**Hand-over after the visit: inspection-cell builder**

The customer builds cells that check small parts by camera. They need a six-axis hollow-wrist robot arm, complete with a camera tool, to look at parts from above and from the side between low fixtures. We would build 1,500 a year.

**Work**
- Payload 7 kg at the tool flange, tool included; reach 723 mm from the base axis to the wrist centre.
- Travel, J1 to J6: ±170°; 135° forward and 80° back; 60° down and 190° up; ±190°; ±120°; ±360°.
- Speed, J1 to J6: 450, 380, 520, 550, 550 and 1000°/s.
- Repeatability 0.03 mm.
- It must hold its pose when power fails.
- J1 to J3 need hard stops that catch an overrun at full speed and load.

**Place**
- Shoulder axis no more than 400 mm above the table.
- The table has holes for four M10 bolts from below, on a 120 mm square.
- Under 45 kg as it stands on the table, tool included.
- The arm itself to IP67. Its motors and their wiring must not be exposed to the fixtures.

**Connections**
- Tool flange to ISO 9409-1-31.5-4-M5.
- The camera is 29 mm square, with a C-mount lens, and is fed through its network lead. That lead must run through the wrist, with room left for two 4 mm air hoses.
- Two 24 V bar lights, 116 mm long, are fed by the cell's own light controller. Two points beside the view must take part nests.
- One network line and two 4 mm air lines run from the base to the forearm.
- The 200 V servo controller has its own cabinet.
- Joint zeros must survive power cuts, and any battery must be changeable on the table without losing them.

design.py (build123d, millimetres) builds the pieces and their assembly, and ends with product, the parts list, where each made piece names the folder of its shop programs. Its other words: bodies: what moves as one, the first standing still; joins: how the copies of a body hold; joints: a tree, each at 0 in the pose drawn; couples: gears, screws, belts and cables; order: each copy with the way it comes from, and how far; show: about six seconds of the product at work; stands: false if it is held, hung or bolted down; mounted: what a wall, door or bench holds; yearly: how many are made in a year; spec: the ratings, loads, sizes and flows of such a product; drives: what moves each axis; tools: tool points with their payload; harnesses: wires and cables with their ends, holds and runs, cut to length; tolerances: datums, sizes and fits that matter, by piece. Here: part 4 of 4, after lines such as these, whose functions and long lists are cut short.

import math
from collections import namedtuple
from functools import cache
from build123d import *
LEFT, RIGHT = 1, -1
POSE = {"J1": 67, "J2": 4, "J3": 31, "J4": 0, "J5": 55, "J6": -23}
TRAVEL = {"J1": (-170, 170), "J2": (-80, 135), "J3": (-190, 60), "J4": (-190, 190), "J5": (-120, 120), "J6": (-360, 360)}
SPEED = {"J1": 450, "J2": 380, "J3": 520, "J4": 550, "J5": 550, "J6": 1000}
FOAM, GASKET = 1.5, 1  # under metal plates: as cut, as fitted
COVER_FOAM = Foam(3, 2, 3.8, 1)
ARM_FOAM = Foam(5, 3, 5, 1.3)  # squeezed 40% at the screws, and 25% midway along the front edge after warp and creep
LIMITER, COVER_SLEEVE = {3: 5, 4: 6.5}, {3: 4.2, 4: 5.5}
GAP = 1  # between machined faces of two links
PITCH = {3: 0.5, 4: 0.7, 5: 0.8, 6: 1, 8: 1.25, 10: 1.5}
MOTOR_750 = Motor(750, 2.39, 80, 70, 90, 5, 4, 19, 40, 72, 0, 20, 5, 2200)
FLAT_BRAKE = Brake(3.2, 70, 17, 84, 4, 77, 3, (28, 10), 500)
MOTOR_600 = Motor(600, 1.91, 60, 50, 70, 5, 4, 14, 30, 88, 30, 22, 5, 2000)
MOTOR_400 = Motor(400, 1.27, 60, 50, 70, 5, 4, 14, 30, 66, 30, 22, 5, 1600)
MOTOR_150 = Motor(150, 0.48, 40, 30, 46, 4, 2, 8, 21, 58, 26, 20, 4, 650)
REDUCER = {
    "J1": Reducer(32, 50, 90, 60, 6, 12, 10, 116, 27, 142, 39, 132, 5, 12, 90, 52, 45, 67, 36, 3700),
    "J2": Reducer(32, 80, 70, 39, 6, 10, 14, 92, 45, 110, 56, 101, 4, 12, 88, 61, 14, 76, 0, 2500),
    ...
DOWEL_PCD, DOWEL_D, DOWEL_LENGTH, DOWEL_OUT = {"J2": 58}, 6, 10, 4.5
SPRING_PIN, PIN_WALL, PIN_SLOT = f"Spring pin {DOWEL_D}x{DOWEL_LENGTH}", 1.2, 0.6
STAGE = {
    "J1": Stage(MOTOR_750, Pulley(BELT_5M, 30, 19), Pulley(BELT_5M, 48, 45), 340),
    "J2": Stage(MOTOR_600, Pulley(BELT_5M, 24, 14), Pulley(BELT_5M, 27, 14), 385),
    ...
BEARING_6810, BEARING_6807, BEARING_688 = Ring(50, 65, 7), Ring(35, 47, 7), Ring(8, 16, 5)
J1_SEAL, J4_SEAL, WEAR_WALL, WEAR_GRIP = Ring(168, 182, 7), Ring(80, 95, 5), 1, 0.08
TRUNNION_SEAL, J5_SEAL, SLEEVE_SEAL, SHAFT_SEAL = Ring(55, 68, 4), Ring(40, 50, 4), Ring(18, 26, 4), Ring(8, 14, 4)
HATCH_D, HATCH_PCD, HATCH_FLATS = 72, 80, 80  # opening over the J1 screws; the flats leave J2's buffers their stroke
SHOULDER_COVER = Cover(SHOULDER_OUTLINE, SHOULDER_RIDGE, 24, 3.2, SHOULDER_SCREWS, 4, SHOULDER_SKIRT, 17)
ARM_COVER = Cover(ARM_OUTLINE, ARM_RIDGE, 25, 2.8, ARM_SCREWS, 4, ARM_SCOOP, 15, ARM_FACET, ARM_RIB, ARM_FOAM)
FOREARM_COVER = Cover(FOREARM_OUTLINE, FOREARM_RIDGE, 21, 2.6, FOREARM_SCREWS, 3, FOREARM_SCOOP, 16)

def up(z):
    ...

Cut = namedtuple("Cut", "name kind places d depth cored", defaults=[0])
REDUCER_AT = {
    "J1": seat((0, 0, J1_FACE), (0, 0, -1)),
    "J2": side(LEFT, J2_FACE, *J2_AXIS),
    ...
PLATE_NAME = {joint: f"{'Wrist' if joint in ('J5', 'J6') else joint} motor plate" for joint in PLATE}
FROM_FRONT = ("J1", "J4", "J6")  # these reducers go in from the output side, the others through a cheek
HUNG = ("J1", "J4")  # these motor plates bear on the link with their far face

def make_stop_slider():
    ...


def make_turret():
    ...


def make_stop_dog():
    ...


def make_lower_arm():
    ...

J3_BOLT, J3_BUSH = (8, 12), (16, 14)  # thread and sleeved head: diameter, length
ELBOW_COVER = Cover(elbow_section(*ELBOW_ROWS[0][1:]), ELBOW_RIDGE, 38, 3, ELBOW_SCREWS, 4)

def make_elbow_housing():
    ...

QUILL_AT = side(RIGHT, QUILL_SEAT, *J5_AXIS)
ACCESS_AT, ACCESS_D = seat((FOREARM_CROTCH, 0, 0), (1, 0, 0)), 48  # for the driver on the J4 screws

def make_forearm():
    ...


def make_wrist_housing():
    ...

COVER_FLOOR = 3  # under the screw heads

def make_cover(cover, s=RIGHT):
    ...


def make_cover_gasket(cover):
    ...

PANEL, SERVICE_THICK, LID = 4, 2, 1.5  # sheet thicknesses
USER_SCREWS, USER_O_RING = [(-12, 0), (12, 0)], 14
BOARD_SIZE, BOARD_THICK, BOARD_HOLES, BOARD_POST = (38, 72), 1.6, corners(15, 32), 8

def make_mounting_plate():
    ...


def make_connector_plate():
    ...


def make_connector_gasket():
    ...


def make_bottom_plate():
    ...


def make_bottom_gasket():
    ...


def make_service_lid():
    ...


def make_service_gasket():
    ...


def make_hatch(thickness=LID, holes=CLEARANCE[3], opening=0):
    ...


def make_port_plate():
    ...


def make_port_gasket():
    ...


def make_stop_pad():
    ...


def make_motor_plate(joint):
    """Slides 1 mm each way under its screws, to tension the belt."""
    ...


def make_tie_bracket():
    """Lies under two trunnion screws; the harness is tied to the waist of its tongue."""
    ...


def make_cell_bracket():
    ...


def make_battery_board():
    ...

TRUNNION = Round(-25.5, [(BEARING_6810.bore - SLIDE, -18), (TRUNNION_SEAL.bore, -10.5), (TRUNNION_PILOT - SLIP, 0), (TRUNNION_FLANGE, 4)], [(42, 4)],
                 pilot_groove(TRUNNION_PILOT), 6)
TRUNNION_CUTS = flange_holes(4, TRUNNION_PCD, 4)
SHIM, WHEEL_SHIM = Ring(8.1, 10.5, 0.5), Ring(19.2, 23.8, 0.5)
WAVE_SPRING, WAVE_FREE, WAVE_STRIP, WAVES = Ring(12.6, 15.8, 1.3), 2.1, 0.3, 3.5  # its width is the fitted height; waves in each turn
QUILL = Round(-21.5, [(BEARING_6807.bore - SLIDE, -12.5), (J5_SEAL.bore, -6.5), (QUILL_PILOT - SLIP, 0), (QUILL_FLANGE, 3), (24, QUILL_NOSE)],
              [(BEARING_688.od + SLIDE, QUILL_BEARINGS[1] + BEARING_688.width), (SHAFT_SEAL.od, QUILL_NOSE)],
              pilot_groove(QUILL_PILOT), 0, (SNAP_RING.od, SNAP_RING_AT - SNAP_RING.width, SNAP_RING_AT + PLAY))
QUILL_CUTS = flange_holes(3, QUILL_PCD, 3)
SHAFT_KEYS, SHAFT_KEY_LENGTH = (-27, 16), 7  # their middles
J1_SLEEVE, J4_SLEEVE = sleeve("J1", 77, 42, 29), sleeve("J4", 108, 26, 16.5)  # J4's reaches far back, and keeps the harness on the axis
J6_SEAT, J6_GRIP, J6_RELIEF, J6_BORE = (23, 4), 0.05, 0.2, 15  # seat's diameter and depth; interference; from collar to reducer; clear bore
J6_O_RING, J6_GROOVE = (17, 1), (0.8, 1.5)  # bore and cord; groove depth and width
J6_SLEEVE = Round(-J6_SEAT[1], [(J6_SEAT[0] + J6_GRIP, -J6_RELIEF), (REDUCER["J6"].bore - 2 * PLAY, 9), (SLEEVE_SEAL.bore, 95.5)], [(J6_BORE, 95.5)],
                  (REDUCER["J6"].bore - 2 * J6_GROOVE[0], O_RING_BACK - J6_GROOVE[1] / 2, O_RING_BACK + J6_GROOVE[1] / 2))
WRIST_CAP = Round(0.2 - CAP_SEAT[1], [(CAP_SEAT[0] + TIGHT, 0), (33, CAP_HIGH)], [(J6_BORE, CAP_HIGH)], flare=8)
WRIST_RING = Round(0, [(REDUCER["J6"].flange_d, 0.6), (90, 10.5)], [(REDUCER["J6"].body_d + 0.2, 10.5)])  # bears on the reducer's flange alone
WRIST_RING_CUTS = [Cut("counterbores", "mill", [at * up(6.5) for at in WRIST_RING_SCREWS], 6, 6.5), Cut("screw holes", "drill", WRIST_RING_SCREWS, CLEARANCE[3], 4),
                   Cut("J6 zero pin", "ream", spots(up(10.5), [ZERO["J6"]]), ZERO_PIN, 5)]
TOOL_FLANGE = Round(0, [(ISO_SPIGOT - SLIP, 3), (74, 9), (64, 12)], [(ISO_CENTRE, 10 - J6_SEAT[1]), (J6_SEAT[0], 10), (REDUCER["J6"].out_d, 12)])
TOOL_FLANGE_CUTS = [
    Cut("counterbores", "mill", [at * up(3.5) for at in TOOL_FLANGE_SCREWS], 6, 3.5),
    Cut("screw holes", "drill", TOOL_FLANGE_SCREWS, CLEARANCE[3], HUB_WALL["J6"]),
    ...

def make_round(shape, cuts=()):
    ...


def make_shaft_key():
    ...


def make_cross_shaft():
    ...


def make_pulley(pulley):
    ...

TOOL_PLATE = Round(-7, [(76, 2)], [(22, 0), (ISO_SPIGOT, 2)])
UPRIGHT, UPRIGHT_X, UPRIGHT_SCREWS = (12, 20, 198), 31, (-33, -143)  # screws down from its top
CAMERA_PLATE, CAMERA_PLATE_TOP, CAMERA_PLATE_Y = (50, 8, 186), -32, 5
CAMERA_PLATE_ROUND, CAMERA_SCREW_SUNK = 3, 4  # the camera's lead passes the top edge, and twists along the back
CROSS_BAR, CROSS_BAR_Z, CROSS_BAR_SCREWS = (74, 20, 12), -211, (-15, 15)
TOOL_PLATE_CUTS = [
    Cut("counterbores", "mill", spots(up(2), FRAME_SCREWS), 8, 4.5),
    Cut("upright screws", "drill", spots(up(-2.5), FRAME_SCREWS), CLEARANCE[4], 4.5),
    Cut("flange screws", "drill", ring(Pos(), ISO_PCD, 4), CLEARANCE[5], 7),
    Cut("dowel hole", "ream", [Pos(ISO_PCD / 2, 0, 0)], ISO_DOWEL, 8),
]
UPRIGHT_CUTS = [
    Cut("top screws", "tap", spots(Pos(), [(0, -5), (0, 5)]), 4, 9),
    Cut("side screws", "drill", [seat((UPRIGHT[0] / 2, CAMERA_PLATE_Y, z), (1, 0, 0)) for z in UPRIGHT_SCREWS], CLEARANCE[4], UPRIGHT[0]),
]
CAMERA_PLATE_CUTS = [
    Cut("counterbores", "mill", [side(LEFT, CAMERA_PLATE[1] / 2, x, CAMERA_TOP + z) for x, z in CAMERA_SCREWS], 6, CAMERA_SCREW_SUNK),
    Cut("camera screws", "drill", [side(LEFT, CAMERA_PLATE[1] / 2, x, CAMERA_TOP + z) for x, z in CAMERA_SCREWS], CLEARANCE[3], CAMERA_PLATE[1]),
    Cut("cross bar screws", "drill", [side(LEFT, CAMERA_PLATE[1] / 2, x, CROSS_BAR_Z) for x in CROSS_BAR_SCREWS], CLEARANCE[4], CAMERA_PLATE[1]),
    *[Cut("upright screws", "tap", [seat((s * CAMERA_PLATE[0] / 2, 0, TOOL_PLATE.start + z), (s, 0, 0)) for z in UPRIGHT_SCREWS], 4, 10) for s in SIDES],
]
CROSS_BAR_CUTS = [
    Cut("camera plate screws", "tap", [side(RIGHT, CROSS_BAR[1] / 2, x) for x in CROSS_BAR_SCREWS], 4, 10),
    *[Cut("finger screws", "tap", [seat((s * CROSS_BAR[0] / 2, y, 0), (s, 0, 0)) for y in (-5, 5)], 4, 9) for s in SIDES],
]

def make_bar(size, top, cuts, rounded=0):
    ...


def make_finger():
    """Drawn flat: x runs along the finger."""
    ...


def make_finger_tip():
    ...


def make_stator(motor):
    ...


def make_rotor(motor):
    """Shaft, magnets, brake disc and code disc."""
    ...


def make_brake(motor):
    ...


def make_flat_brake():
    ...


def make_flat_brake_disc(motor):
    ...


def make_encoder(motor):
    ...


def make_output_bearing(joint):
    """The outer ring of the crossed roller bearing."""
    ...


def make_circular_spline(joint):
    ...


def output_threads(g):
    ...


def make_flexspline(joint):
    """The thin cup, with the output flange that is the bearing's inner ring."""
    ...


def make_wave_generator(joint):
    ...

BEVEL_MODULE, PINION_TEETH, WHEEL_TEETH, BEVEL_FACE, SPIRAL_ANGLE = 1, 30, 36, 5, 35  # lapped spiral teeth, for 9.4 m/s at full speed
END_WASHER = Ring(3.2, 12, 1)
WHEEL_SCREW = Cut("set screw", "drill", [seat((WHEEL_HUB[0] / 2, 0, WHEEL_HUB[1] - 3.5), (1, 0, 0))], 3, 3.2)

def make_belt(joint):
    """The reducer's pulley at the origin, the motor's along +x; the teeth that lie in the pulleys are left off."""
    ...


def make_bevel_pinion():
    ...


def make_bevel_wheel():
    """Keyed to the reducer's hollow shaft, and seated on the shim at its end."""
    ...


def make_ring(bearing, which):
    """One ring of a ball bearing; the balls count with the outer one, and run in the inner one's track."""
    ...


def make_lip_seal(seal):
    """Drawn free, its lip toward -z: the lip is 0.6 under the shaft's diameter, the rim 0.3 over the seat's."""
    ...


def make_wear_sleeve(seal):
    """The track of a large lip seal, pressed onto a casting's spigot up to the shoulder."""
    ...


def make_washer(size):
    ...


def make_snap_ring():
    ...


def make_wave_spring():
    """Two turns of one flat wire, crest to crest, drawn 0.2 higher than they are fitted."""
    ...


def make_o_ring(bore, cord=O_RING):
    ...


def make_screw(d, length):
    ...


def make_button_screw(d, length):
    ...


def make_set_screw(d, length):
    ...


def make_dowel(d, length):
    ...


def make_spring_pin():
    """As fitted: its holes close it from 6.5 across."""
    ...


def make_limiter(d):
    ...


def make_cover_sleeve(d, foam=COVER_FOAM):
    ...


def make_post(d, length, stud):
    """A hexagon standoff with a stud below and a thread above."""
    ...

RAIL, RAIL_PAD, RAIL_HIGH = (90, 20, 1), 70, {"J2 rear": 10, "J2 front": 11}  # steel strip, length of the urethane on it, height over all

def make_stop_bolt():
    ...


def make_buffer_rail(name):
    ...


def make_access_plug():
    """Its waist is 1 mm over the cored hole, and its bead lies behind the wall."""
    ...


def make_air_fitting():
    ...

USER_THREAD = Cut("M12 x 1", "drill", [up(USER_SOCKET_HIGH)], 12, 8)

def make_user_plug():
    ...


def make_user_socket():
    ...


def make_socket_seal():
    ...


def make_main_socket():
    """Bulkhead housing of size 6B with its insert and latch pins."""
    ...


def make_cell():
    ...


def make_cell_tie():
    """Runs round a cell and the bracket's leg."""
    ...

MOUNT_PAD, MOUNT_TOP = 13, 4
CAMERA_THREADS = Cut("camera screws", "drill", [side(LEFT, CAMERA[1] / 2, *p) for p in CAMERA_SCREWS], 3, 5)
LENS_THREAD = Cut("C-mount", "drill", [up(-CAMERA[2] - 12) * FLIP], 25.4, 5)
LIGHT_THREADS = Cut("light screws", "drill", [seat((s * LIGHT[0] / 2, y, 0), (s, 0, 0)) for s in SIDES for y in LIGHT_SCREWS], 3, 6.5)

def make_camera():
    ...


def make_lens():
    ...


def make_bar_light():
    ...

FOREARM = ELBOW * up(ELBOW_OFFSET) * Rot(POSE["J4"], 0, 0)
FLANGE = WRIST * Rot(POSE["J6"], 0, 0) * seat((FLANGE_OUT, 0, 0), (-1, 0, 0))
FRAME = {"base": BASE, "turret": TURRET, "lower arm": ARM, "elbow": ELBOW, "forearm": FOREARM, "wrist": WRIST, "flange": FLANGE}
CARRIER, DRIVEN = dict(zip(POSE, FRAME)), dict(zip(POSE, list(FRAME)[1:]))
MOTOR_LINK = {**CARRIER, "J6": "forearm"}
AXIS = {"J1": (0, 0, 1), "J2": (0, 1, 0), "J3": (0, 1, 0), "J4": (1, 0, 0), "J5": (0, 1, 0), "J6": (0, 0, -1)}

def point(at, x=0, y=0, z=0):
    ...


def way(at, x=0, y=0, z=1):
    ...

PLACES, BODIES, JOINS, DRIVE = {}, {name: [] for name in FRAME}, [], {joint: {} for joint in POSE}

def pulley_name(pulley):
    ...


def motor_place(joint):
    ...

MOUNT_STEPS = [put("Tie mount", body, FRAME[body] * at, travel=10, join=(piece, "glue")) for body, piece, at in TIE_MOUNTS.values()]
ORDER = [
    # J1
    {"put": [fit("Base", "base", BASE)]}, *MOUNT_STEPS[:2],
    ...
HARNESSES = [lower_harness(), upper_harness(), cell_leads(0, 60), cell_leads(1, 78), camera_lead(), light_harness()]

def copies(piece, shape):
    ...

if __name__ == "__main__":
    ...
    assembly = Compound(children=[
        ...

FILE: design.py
        *copies("J1 output bearing", make_output_bearing("J1")),  # J1 output bearing
        *copies("O ring 87.5x1.5", make_o_ring(87.5)),  # O ring 87.5x1.5
        *copies("Pulley 48T 5M bore 45", make_pulley(STAGE["J1"].driven)),  # Pulley 48T 5M bore 45
        *copies("J1 pad", make_stop_pad()),  # J1 pad
        *copies("Stop slider", make_stop_slider()),  # Stop slider
        *copies("J1 seal", make_lip_seal(J1_SEAL)),  # J1 seal
        *copies("750 W stator", make_stator(MOTOR_750)),  # 750 W stator
        *copies("750 W rotor", make_rotor(MOTOR_750)),  # 750 W rotor
        *copies("750 W brake", make_flat_brake()),  # 750 W brake
        *copies("750 W brake disc", make_flat_brake_disc(MOTOR_750)),  # 750 W brake disc
        *copies("750 W encoder", make_encoder(MOTOR_750)),  # 750 W encoder
        *copies("J1 motor plate", make_motor_plate("J1")),  # J1 motor plate
        *copies("Pulley 30T 5M bore 19", make_pulley(STAGE["J1"].driver)),  # Pulley 30T 5M bore 19
        *copies("J1 belt", make_belt("J1")),  # J1 belt
        *copies("Turret", make_turret()),  # Turret
        *copies("J1 wear sleeve", make_wear_sleeve(J1_SEAL)),  # J1 wear sleeve
        *copies("Stop dog", make_stop_dog()),  # Stop dog
        *copies("J1 sleeve", make_round(J1_SLEEVE)),  # J1 sleeve
        *copies("Hatch gasket", make_hatch(FOAM, LIMITER[3], HATCH_D)),  # Hatch gasket
        *copies("Limiter M3", make_limiter(3)),  # Limiter M3
        *copies("Hatch", make_hatch()),  # Hatch
        *copies("J2 rear buffer", make_buffer_rail("J2 rear")),  # J2 rear buffer
        *copies("J2 front buffer", make_buffer_rail("J2 front")),  # J2 front buffer
        *copies("Lower arm", make_lower_arm()),  # Lower arm
        *copies("Bearing 6810 inner ring", make_ring(BEARING_6810, "inner")),  # Bearing 6810 inner ring
        *copies("Bearing 6810 outer ring", make_ring(BEARING_6810, "outer")),  # Bearing 6810 outer ring
        *copies("Trunnion seal", make_lip_seal(TRUNNION_SEAL)),  # Trunnion seal
        *copies("J2 flexspline", make_flexspline("J2")),  # J2 flexspline
        *copies("J2 wave generator", make_wave_generator("J2")),  # J2 wave generator
        *copies("J2 circular spline", make_circular_spline("J2")),  # J2 circular spline
        *copies("J2 output bearing", make_output_bearing("J2")),  # J2 output bearing
        *copies("O ring 89.5x1.5", make_o_ring(89.5)),  # O ring 89.5x1.5
        *copies("Spring pin 6x10", make_spring_pin()),  # Spring pin 6x10
        *copies("Pulley 27T 5M bore 14", make_pulley(STAGE["J2"].driven)),  # Pulley 27T 5M bore 14
        *copies("Trunnion", make_round(TRUNNION, TRUNNION_CUTS)),  # Trunnion
        *copies("O ring 59.5x1.5", make_o_ring(59.5)),  # O ring 59.5x1.5
        *copies("Tie bracket", make_tie_bracket()),  # Tie bracket
        *copies("Elbow housing", make_elbow_housing()),  # Elbow housing
        *copies("J3 flexspline", make_flexspline("J3")),  # J3 flexspline
        *copies("J3 wave generator", make_wave_generator("J3")),  # J3 wave generator
        *copies("J3 circular spline", make_circular_spline("J3")),  # J3 circular spline
        *copies("J3 output bearing", make_output_bearing("J3")),  # J3 output bearing
        *copies("O ring 67.5x1.5", make_o_ring(67.5)),  # O ring 67.5x1.5
        *copies("Pulley 32T 5M bore 14", make_pulley(STAGE["J3"].driven)),  # Pulley 32T 5M bore 14
        *copies("400 W stator", make_stator(MOTOR_400)),  # 400 W stator
        *copies("400 W rotor", make_rotor(MOTOR_400)),  # 400 W rotor
        *copies("400 W brake", make_brake(MOTOR_400)),  # 400 W brake
        *copies("400 W encoder", make_encoder(MOTOR_400)),  # 400 W encoder
        *copies("J3 motor plate", make_motor_plate("J3")),  # J3 motor plate
        *copies("Pulley 24T 5M bore 14", make_pulley(STAGE["J2"].driver)),  # Pulley 24T 5M bore 14
        *copies("J3 belt", make_belt("J3")),  # J3 belt
        *copies("J3 buffer", make_stop_bolt()),  # J3 buffer
        *copies("J4 flexspline", make_flexspline("J4")),  # J4 flexspline
        *copies("J4 wave generator", make_wave_generator("J4")),  # J4 wave generator
        *copies("J4 circular spline", make_circular_spline("J4")),  # J4 circular spline
        *copies("J4 output bearing", make_output_bearing("J4")),  # J4 output bearing
        *copies("O ring 55.5x1.5", make_o_ring(55.5)),  # O ring 55.5x1.5
        *copies("Pulley 39T 3M bore 26", make_pulley(STAGE["J4"].driven)),  # Pulley 39T 3M bore 26
        *copies("J4 seal", make_lip_seal(J4_SEAL)),  # J4 seal
        *copies("150 W stator", make_stator(MOTOR_150)),  # 150 W stator
        *copies("150 W rotor", make_rotor(MOTOR_150)),  # 150 W rotor
        *copies("150 W brake", make_brake(MOTOR_150)),  # 150 W brake
        *copies("150 W encoder", make_encoder(MOTOR_150)),  # 150 W encoder
        *copies("J4 motor plate", make_motor_plate("J4")),  # J4 motor plate
        *copies("Pulley 30T 3M bore 8", make_pulley(STAGE["J4"].driver)),  # Pulley 30T 3M bore 8
        *copies("J4 belt", make_belt("J4")),  # J4 belt
        *copies("Forearm", make_forearm()),  # Forearm
        *copies("J4 wear sleeve", make_wear_sleeve(J4_SEAL)),  # J4 wear sleeve
        *copies("J4 sleeve", make_round(J4_SLEEVE)),  # J4 sleeve
        *copies("Access plug", make_access_plug()),  # Access plug
        *copies("Wrist housing", make_wrist_housing()),  # Wrist housing
        *copies("Bearing 6807 inner ring", make_ring(BEARING_6807, "inner")),  # Bearing 6807 inner ring
        *copies("Bearing 6807 outer ring", make_ring(BEARING_6807, "outer")),  # Bearing 6807 outer ring
        *copies("J5 seal", make_lip_seal(J5_SEAL)),  # J5 seal
        *copies("J5 flexspline", make_flexspline("J5")),  # J5 flexspline
        *copies("J5 wave generator", make_wave_generator("J5")),  # J5 wave generator
        *copies("J5 circular spline", make_circular_spline("J5")),  # J5 circular spline
        *copies("J5 output bearing", make_output_bearing("J5")),  # J5 output bearing
        *copies("O ring 49.5x1.5", make_o_ring(49.5)),  # O ring 49.5x1.5
        *copies("Pulley 39T 3M bore 8", make_pulley(STAGE["J5"].driven)),  # Pulley 39T 3M bore 8
        *copies("Bearing 688 inner ring", make_ring(BEARING_688, "inner")),  # Bearing 688 inner ring
        *copies("Bearing 688 outer ring", make_ring(BEARING_688, "outer")),  # Bearing 688 outer ring
        *copies("Cross shaft", make_cross_shaft()),  # Cross shaft
        *copies("Quill", make_round(QUILL, QUILL_CUTS)),  # Quill
        *copies("O ring 41.5x1.5", make_o_ring(41.5)),  # O ring 41.5x1.5
        *copies("Snap ring", make_snap_ring()),  # Snap ring
        *copies("Wave spring", make_wave_spring()),  # Wave spring
        *copies("Shaft seal", make_lip_seal(SHAFT_SEAL)),  # Shaft seal
        *copies("Pinion shim", make_washer(SHIM)),  # Pinion shim
        *copies("Shaft key", make_shaft_key()),  # Shaft key
        *copies("Bevel pinion", make_bevel_pinion()),  # Bevel pinion
        *copies("End washer", make_washer(END_WASHER)),  # End washer
        *copies("J6 flexspline", make_flexspline("J6")),  # J6 flexspline
        *copies("J6 wave generator", make_wave_generator("J6")),  # J6 wave generator
        *copies("J6 circular spline", make_circular_spline("J6")),  # J6 circular spline
        *copies("J6 output bearing", make_output_bearing("J6")),  # J6 output bearing
        *copies("O ring 53.5x1.5", make_o_ring(53.5)),  # O ring 53.5x1.5
        *copies("Bevel wheel", make_bevel_wheel()),  # Bevel wheel
        *copies("Wheel shim", make_washer(WHEEL_SHIM)),  # Wheel shim
        *copies("Wrist ring", make_round(WRIST_RING, WRIST_RING_CUTS)),  # Wrist ring
        *copies("Tool flange", make_round(TOOL_FLANGE, TOOL_FLANGE_CUTS)),  # Tool flange
        *copies("J6 sleeve", make_round(J6_SLEEVE)),  # J6 sleeve
        *copies("O ring 17x1", make_o_ring(*J6_O_RING)),  # O ring 17x1
        *copies("Wrist cap", make_round(WRIST_CAP)),  # Wrist cap
        *copies("Sleeve seal", make_lip_seal(SLEEVE_SEAL)),  # Sleeve seal
        *copies("Wrist motor plate", make_motor_plate("J5")),  # Wrist motor plate
        *copies("J5 belt", make_belt("J5")),  # J5 belt
        *copies("Connector plate", make_connector_plate()),  # Connector plate
        *copies("Main socket", make_main_socket()),  # Main socket
        *copies("Socket seal", make_socket_seal()),  # Socket seal
        *copies("O ring 14x1.5", make_o_ring(USER_O_RING)),  # O ring 14x1.5
        *copies("User socket", make_user_socket()),  # User socket
        *copies("Air fitting", make_air_fitting()),  # Air fitting
        *copies("Board post", make_post(3, BOARD_POST, PANEL)),  # Board post
        *copies("Battery board", make_battery_board()),  # Battery board
        *copies("Cell bracket", make_cell_bracket()),  # Cell bracket
        *copies("Cell", make_cell()),  # Cell
        *copies("Cell tie", make_cell_tie()),  # Cell tie
        *copies("Connector gasket", make_connector_gasket()),  # Connector gasket
        *copies("Limiter M4", make_limiter(4)),  # Limiter M4
        *copies("600 W stator", make_stator(MOTOR_600)),  # 600 W stator
        *copies("600 W rotor", make_rotor(MOTOR_600)),  # 600 W rotor
        *copies("600 W brake", make_brake(MOTOR_600)),  # 600 W brake
        *copies("600 W encoder", make_encoder(MOTOR_600)),  # 600 W encoder
        *copies("J2 motor plate", make_motor_plate("J2")),  # J2 motor plate
        *copies("J2 belt", make_belt("J2")),  # J2 belt
        *copies("J6 belt", make_belt("J6")),  # J6 belt
        *copies("Port gasket", make_port_gasket()),  # Port gasket
        *copies("Port plate", make_port_plate()),  # Port plate
        *copies("Cover sleeve M3", make_cover_sleeve(3)),  # Cover sleeve M3
        *copies("Cover sleeve M4", make_cover_sleeve(4)),  # Cover sleeve M4
        *copies("Arm cover sleeve", make_cover_sleeve(4, ARM_FOAM)),  # Arm cover sleeve
        *copies("Shoulder gasket", make_cover_gasket(SHOULDER_COVER)),  # Shoulder gasket
        *copies("Shoulder cover right", make_cover(SHOULDER_COVER, RIGHT)),  # Shoulder cover right
        *copies("Shoulder cover left", make_cover(SHOULDER_COVER, LEFT)),  # Shoulder cover left
        *copies("Arm gasket", make_cover_gasket(ARM_COVER)),  # Arm gasket
        *copies("Arm cover right", make_cover(ARM_COVER, RIGHT)),  # Arm cover right
        *copies("Arm cover left", make_cover(ARM_COVER, LEFT)),  # Arm cover left
        *copies("Forearm gasket", make_cover_gasket(FOREARM_COVER)),  # Forearm gasket
        *copies("Forearm cover right", make_cover(FOREARM_COVER, RIGHT)),  # Forearm cover right
        *copies("Forearm cover left", make_cover(FOREARM_COVER, LEFT)),  # Forearm cover left
        *copies("Elbow gasket", make_cover_gasket(ELBOW_COVER)),  # Elbow gasket
        *copies("Elbow cover", make_cover(ELBOW_COVER)),  # Elbow cover
        *copies("Service gasket", make_service_gasket()),  # Service gasket
        *copies("Service lid", make_service_lid()),  # Service lid
        *copies("Bottom gasket", make_bottom_gasket()),  # Bottom gasket
        *copies("Bottom plate", make_bottom_plate()),  # Bottom plate
        *copies("Mounting plate", make_mounting_plate()),  # Mounting plate
        *copies("Dowel 6x16", make_dowel(6, 16)),  # Dowel 6x16
        *copies("Tool plate", make_round(TOOL_PLATE, TOOL_PLATE_CUTS)),  # Tool plate
        *copies("Upright", make_bar(UPRIGHT, 0, UPRIGHT_CUTS)),  # Upright
        *copies("Dowel 5x10", make_dowel(5, 10)),  # Dowel 5x10
        *copies("Camera plate", make_bar(CAMERA_PLATE, CAMERA_PLATE_TOP, CAMERA_PLATE_CUTS, CAMERA_PLATE_ROUND)),  # Camera plate
        *copies("Cross bar", make_bar(CROSS_BAR, CROSS_BAR[2] / 2, CROSS_BAR_CUTS)),  # Cross bar
        *copies("Camera", make_camera()),  # Camera
        *copies("Lens", make_lens()),  # Lens
        *copies("Finger", make_finger()),  # Finger
        *copies("Bar light", make_bar_light()),  # Bar light
        *copies("Finger tip", make_finger_tip()),  # Finger tip
        *copies("User plug", make_user_plug()),  # User plug
        *copies("Button screw M3x6", make_button_screw(3, 6)),  # Button screw M3x6
        *copies("Button screw M4x8", make_button_screw(4, 8)),  # Button screw M4x8
        *copies("Button screw M4x20", make_button_screw(4, 20)),  # Button screw M4x20
        *copies("Earth screw", make_screw(4, 8)),  # Earth screw
        *copies("Screw M3x5", make_screw(3, 5)),  # Screw M3x5
        *copies("Screw M3x6", make_screw(3, 6)),  # Screw M3x6
        *copies("Screw M3x8", make_screw(3, 8)),  # Screw M3x8
        *copies("Screw M3x10", make_screw(3, 10)),  # Screw M3x10
        *copies("Screw M3x12", make_screw(3, 12)),  # Screw M3x12
        *copies("Screw M3x14", make_screw(3, 14)),  # Screw M3x14
        *copies("Screw M3x18", make_screw(3, 18)),  # Screw M3x18
        *copies("Screw M4x8", make_screw(4, 8)),  # Screw M4x8
        *copies("Screw M4x10", make_screw(4, 10)),  # Screw M4x10
        *copies("Screw M4x12", make_screw(4, 12)),  # Screw M4x12
        *copies("Screw M4x16", make_screw(4, 16)),  # Screw M4x16
        *copies("Screw M4x18", make_screw(4, 18)),  # Screw M4x18
        *copies("Screw M4x20", make_screw(4, 20)),  # Screw M4x20
        *copies("Screw M5x12", make_screw(5, 12)),  # Screw M5x12
        *copies("Screw M5x14", make_screw(5, 14)),  # Screw M5x14
        *copies("Screw M5x16", make_screw(5, 16)),  # Screw M5x16
        *copies("Screw M5x20", make_screw(5, 20)),  # Screw M5x20
        *copies("Screw M6x14", make_screw(6, 14)),  # Screw M6x14
        *copies("Screw M6x16", make_screw(6, 16)),  # Screw M6x16
        *copies("Screw M6x18", make_screw(6, 18)),  # Screw M6x18
        *copies("Screw M10x22", make_screw(10, 22)),  # Screw M10x22
        *copies("Set screw M3x2.5", make_set_screw(3, 2.5)),  # Set screw M3x2.5
        *copies("Set screw M3x4", make_set_screw(3, 4)),  # Set screw M3x4
        *copies("Set screw M4x6", make_set_screw(4, 6)),  # Set screw M4x6
        *copies("Set screw M5x5", make_set_screw(5, 5)),  # Set screw M5x5
    ])


# ================================================================ product
def made(material, finish, *names):
    return {name: {"folder": name.lower().replace(" ", "_"), "material": material, "finish": finish} for name in names}


def bought(name, material, finish, grams=None, **words):
    return {"bought": name, "material": material, "finish": finish, **({"grams": round(grams, 1)} if grams else {}), **words}


def female(cut, pitch=None):
    return [{"male": False, "d": cut.d, "pitch": pitch or PITCH[cut.d], "from": point(at), "to": point(at, 0, 0, -cut.depth)} for at in cut.places]


def male(d, length, pitch=None):
    return [{"male": True, "d": d, "pitch": pitch or PITCH[d], "from": [0, 0, 0], "to": [0, 0, -length]}]


WHITE, GREY, BLACK = "#f1f1ef", "#77777b", "#1c1b1e"
PULLEYS = {pulley_name(pulley): pulley for stage in STAGE.values() for pulley in (stage.driver, stage.driven)}
PIECES = {
    # The castings are A356-T6, solution treated and aged at the foundry before they are machined
    **made("aluminium A356", f"{BLACK} paint", "Base"),
    **made("aluminium A356", f"{GREY} paint", "Turret", "Lower arm"),
    **made("aluminium A356", f"{WHITE} paint", "Elbow housing", "Forearm", "Wrist housing"),
    **made("PC-ABS V0", f"{WHITE} plastic", "Elbow cover", *[f"{link} cover {hand}" for link in ("Shoulder", "Arm", "Forearm") for hand in ("right", "left")]),
    **made("foam", "light grey foam", *[f"{where} gasket" for where in ("Shoulder", "Arm", "Forearm", "Elbow", "Connector", "Service", "Bottom", "Hatch", "Port")]),
    **made("mild steel S235", "zinc steel", "Connector plate", *PLATE_NAME.values()),
    **made("steel DC01", "zinc steel", "Bottom plate", "Service lid", "Hatch", "Tie bracket", "Cell bracket"),
    **made("aluminium 6061-T6", "aluminium", *PULLEYS, "Port plate", "Upright", "Camera plate", "Cross bar", "Finger", "Finger tip"),
    **made("mild steel S235", "blackened steel", "Mounting plate"),
    **made("aluminium 6061-T6", "black anodised", "Wrist ring", "Tool plate"),
    **made("aluminium 7075-T6", "aluminium", "Trunnion", "Quill", "J6 sleeve"),
    **made("steel C45", "blackened steel", "Tool flange", "Cross shaft", "Stop slider"),
    **made("acetal (POM)", "white plastic", "J1 sleeve", "J4 sleeve", "Wrist cap"),
    **made("alloy steel 42CrMo4", "blackened steel", "Stop dog"),
    **made("TPU", "#d9a62e plastic", "J1 pad"),
    **made("FR4", "green plastic", "Battery board"),
    "Bevel pinion": bought(f"spiral bevel gear m{BEVEL_MODULE} z{PINION_TEETH}, case hardened and lapped, with keyway", "steel", "blackened steel"),
    "Bevel wheel": bought(f"spiral bevel gear m{BEVEL_MODULE} z{WHEEL_TEETH}, case hardened and lapped, with keyway", "steel", "blackened steel", threads=female(WHEEL_SCREW)),
    "Snap ring": bought(f"snap ring SB {BEARING_688.od} for bores", "spring steel", "blackened steel", flexible=True),

    "Wave spring": bought(f"two-turn crest-to-crest wave spring, 17-7 PH, for a {BEARING_688.od} bore, {WAVE_FREE} free, 60 N at {WAVE_SPRING.width}", "spring steel", "steel", flexible=True),
    **{f"{gear} shim": bought("shim ring {} x {} x {}, from a set in steps of 0.02".format(*size), "steel", "steel") for gear, size in (("Pinion", SHIM), ("Wheel", WHEEL_SHIM))},
    "End washer": bought("shaft end washer {} x {} x {}".format(*END_WASHER), "steel", "blackened steel"),
    SPRING_PIN: bought(f"slotted spring pin, heavy duty, {DOWEL_D} x {DOWEL_LENGTH}, to ISO 8752", "spring steel", "blackened steel"),
    "Shaft key": bought(f"parallel key DIN 6885 A 2 x 2 x {SHAFT_KEY_LENGTH}", "steel", "steel"),
    **{f"{joint} wear sleeve": bought(f"shaft wear sleeve {seal.bore} x {seal.width + GAP}, 50 HRC, plunge ground to Ra 0.4", "stainless steel", "stainless steel")
       for joint, seal in (("J1", J1_SEAL), ("J4", J4_SEAL))},
    **{name: bought(f"knurled compression limiter for M{d}, {COVER_SLEEVE[d]} x {foam.fitted + COVER_FLOOR}", "stainless steel", "stainless steel")
       for name, d, foam in (("Cover sleeve M3", 3, COVER_FOAM), ("Cover sleeve M4", 4, COVER_FOAM), ("Arm cover sleeve", 4, ARM_FOAM))},
    "Earth screw": {"bought": "ISO4762 M4x8", "finish": "zinc steel"},
    **{f"Limiter M{d}": bought(f"spacer ring {d + 0.2} x {od} x {GASKET}", "stainless steel", "stainless steel") for d, od in LIMITER.items()},
    "Board post": bought(f"hexagon standoff M3 x {BOARD_POST}", "brass", "brass", threads=male(3, PANEL) + female(Cut("", "drill", [up(BOARD_POST)], 3, 6))),
    **{f"{name} buffer": bought(f"urethane buffer rail {RAIL_PAD} x {RAIL[1]} x {high}, bonded to a steel strip", "TPU", "#2a2426 plastic", 10 + 1.2 * (high - 1)) for name, high in RAIL_HIGH.items()},
    "J3 buffer": bought("stop bolt M{} x {}, class 12.9, with a urethane-sleeved cap head {} x {}".format(*J3_BOLT, *J3_BUSH), "steel", "#d9a62e plastic", 17, threads=male(*J3_BOLT)),
    "Access plug": bought(f"blanking plug {ACCESS_D}", "rubber NBR", "white rubber"),
    "Air fitting": bought("push-in fitting 4 mm, M5 with hose barb", "brass", "chrome", threads=male(5, PANEL)),
    "User socket": bought("M12 8-pin X-coded flange socket, 50 V 0.5 A", "brass", "chrome", 18, threads=female(USER_THREAD, 1)),
    "User plug": bought("M12 8-pin X-coded angled plug, 50 V 0.5 A", "brass", "chrome", 12, threads=male(USER_THREAD.d, 6, 1)),
    "Main socket": bought("heavy-duty bulkhead connector 6B, 55 crimp contacts, 250 V 10 A", "aluminium", "grey paint", 160),
    "Socket seal": bought("flange seal for bulkhead housing 6B", "rubber NBR", "black rubber"),
    "Cell": bought("lithium cell ER14250 3.6 V 1.2 Ah, with leads", "steel", "#1f66b8 plastic", 10),
    "Cell tie": bought("cable tie 3.6 x 100", "PA6", "white plastic", flexible=True),
    "Tie mount": bought(f"bond-on cable tie mount {MOUNT_PAD} x {MOUNT_PAD}", "ABS", "light grey plastic"),
    "Camera": bought("GigE camera 10 megapixel, C-mount, PoE 48 V 3 W", "aluminium", "black paint", 90, threads=female(CAMERA_THREADS) + female(LENS_THREAD, 0.794)),
    "Lens": bought("C-mount lens 16 mm", "aluminium", "black paint", 60, threads=male(LENS_THREAD.d, -4, 0.794)),
    "Bar light": bought("red LED bar light 24 V 4 W", "aluminium", "aluminium", 85, threads=female(LIGHT_THREADS)),
}
MOTOR_FINISH = {"stator": "black paint", "rotor": "steel", "brake": "dark grey paint", "encoder": "#b02a22 plastic"}
MASS_SHARES = {"J1": (40, 30, 17, 13), "J2": (26, 28, 26, 20), "J3": (35, 19, 26, 20), "J4": (49, 20, 22, 9), "J5": (31, 30, 26, 13), "J6": (51, 10, 27, 12)}  # per cent
for joint, stage in STAGE.items():
    g, motor, p = REDUCER[joint], stage.motor, stage.driver.profile
    unit = f"{'hollow ' if g.bore else ''}strain wave reducer size {g.size}, ratio {g.ratio}, with crossed roller bearing{', oil-filled' * (joint == 'J2')}"
    for part, share in zip(("circular spline", "output bearing", "flexspline", "wave generator"), MASS_SHARES[joint]):
        PIECES[f"{joint} {part}"] = bought(unit, "steel", "steel", share * g.grams / 100)
    PIECES[f"{joint} flexspline"]["threads"] = female(output_threads(g))
    unit = f"AC servo motor 200 V {motor.watts} W, {motor.torque} N m, 6000 rpm, with {'24 V spring brake and ' * bool(motor.brake)}17-bit absolute encoder"
    shares = {"stator": 0.55, "rotor": 0.2, "brake": 0.2, "encoder": 0.05} if motor.brake else {"stator": 0.69, "rotor": 0.25, "encoder": 0.06}
    for part, share in shares.items():
        PIECES[f"{motor.watts} W {part}"] = bought(unit, "steel", MOTOR_FINISH[part], share * motor.grams)
    if not motor.brake:
        unit = f"flat spring-applied brake 24 V 7 W, {FLAT_BRAKE.torque} N m, 6000 rpm, keyed hub {motor.shaft}"
        for part, share, finish in (("brake", 0.9, MOTOR_FINISH["brake"]), ("brake disc", 0.1, "steel")):
            PIECES[f"{motor.watts} W {part}"] = bought(unit, "steel", finish, share * FLAT_BRAKE.grams)
    PIECES[f"{joint} belt"] = bought(f"toothed belt {stage.belt}-{p.pitch}M-{p.width}, high-torque grade", "rubber CR", "black rubber")
for size, name in ((6810, "ball bearing 6810-2RS 50 x 65 x 7"), (6807, "ball bearing 6807-2RS 35 x 47 x 7"), (688, "BEARING 688")):
    for which in ("inner", "outer"):
        PIECES[f"Bearing {size} {which} ring"] = bought(name, "steel", "steel")
for name, seal in (("J1", J1_SEAL), ("Trunnion", TRUNNION_SEAL), ("J4", J4_SEAL), ("J5", J5_SEAL), ("Sleeve", SLEEVE_SEAL), ("Shaft", SHAFT_SEAL)):
    PIECES[f"{name} seal"] = bought("lip seal {} x {} x {}".format(*seal), "rubber NBR", "black rubber")
for name in PLACES:
    kind, _, size = name.rpartition(" ")
    if standard := {"Screw": "ISO4762", "Button screw": "ISO7380", "Set screw": "ISO4026"}.get(kind):
        PIECES[name] = {"bought": f"{standard} {size}", "finish": "blackened steel"}
    elif standard := {"Dowel": "ISO2338", "O ring": "ORING"}.get(kind):
        PIECES[name] = {"bought": f"{standard} {size}"}


def hinge(name, on, at, axis=(0, 0, 1), moves=None, **words):
    return {"name": name, "type": "hinge", "on": on, "moves": moves or name, "at": point(at), "axis": way(at, *axis), **words}


# At the joint in N m, rated and peak: no more than three quarters of the motor's torque times the ratio, nor than the reducer bears.
# Overall ratios: 80, 90, 66.7, 65, 65 and 36, which ask 5700 to 6000 rpm of the motors at full speed.
TORQUE = {"J1": (99, 281), "J2": (128, 385), "J3": (51, 127), "J4": (16.6, 49), "J5": (16.6, 44), "J6": (9.4, 16)}
JOINTS, COUPLES, DRIVES = [], [], []
for joint, names in DRIVE.items():
    carrier, stage = CARRIER[joint], STAGE[joint]
    shaft = FRAME[carrier] * REDUCER_AT[joint] * up(REDUCER[joint].flange)
    JOINTS += [hinge(joint, carrier, FRAME[DRIVEN[joint]], AXIS[joint], DRIVEN[joint], range=[end - POSE[joint] for end in TRAVEL[joint]]),
               hinge(f"{joint} input", carrier, shaft)]
    COUPLES.append({"follows": f"{joint} input", "drive": joint, "between": [names["cam"], names["cup"]], "unit": True,
                    "ratio": REDUCER[joint].ratio * (1 if joint in FROM_FRONT else -1)})
    belted = f"{joint} input"
    if joint == "J6":
        belted = "J6 cross shaft"
        # The shaft's bearings sit in the forearm's quill. Its turn is counted from the wrist, where it meshes; the controller adds J5's share
        JOINTS.append(hinge(belted, "wrist", FOREARM * QUILL_AT))
        COUPLES.append({"follows": belted, "drive": "J6 input", "ratio": WHEEL_TEETH / PINION_TEETH, "between": ["Bevel pinion-1", "Bevel wheel-1"]})
    JOINTS.append(hinge(f"{joint} rotor", MOTOR_LINK[joint], motor_place(joint), (0, 0, -1 if joint in HUNG else 1)))
    COUPLES.append({"follows": f"{joint} rotor", "drive": belted, "between": [names["driver"], names["driven"]], "belt": f"{joint} belt-1"})
    DRIVES.append({"joint": joint, "by": [names["stator"], names["rotor"]], "rated": TORQUE[joint][0], "peak": TORQUE[joint][1], "speed": SPEED[joint], "brake": True,
                   **({"with": "J5"} if joint == "J6" else {})})

product = {
    "name": "Six-axis hollow-wrist robot arm, 7 kg, with inspection tool",
    "yearly": 1500,
    "pieces": PIECES,
    "bodies": BODIES,
    "joins": JOINS,
    "joints": JOINTS,
    "couples": COUPLES,
    "drives": DRIVES,
    "tools": [{"on": "Tool flange-1", "at": point(FLANGE), "payload_kg": 7}],
    "tolerances": {"J6 sleeve": {"features": [{"at": [(J6_SEAT[0] + J6_GRIP) / 2, 0, -J6_SEAT[1] / 2], "size": "h6"}]}},
    "harnesses": HARNESSES,
    "order": ORDER,
    "show": [
        {"move": {"J1": 22, "J2": 14, "J3": -4, "J5": -10, "J6": 22}, "seconds": 1},
        {"light": True, "seconds": 0.4},
        {"move": {"J1": 22, "J2": 32, "J3": -30, "J5": -2, "J6": 112}, "seconds": 1},
        {"move": {"J1": -20, "J2": 20, "J3": -35, "J4": 55, "J5": 15, "J6": 0}, "seconds": 1.2},
        {"move": {"J1": -150, "J2": -10, "J3": -15, "J4": 0, "J5": 25, "J6": -60}, "seconds": 1.4},
        {"move": {"J1": 0, "J2": 0, "J3": 0, "J5": 0, "J6": 0}, "seconds": 1.4},
    ],
    "stands": False,
    "mounted": ["Mounting plate-1"],
    "spec": {"grams": 37500, "ip": 67, "mates": [["Tool flange-1", "PCD 31.5"]]},
}
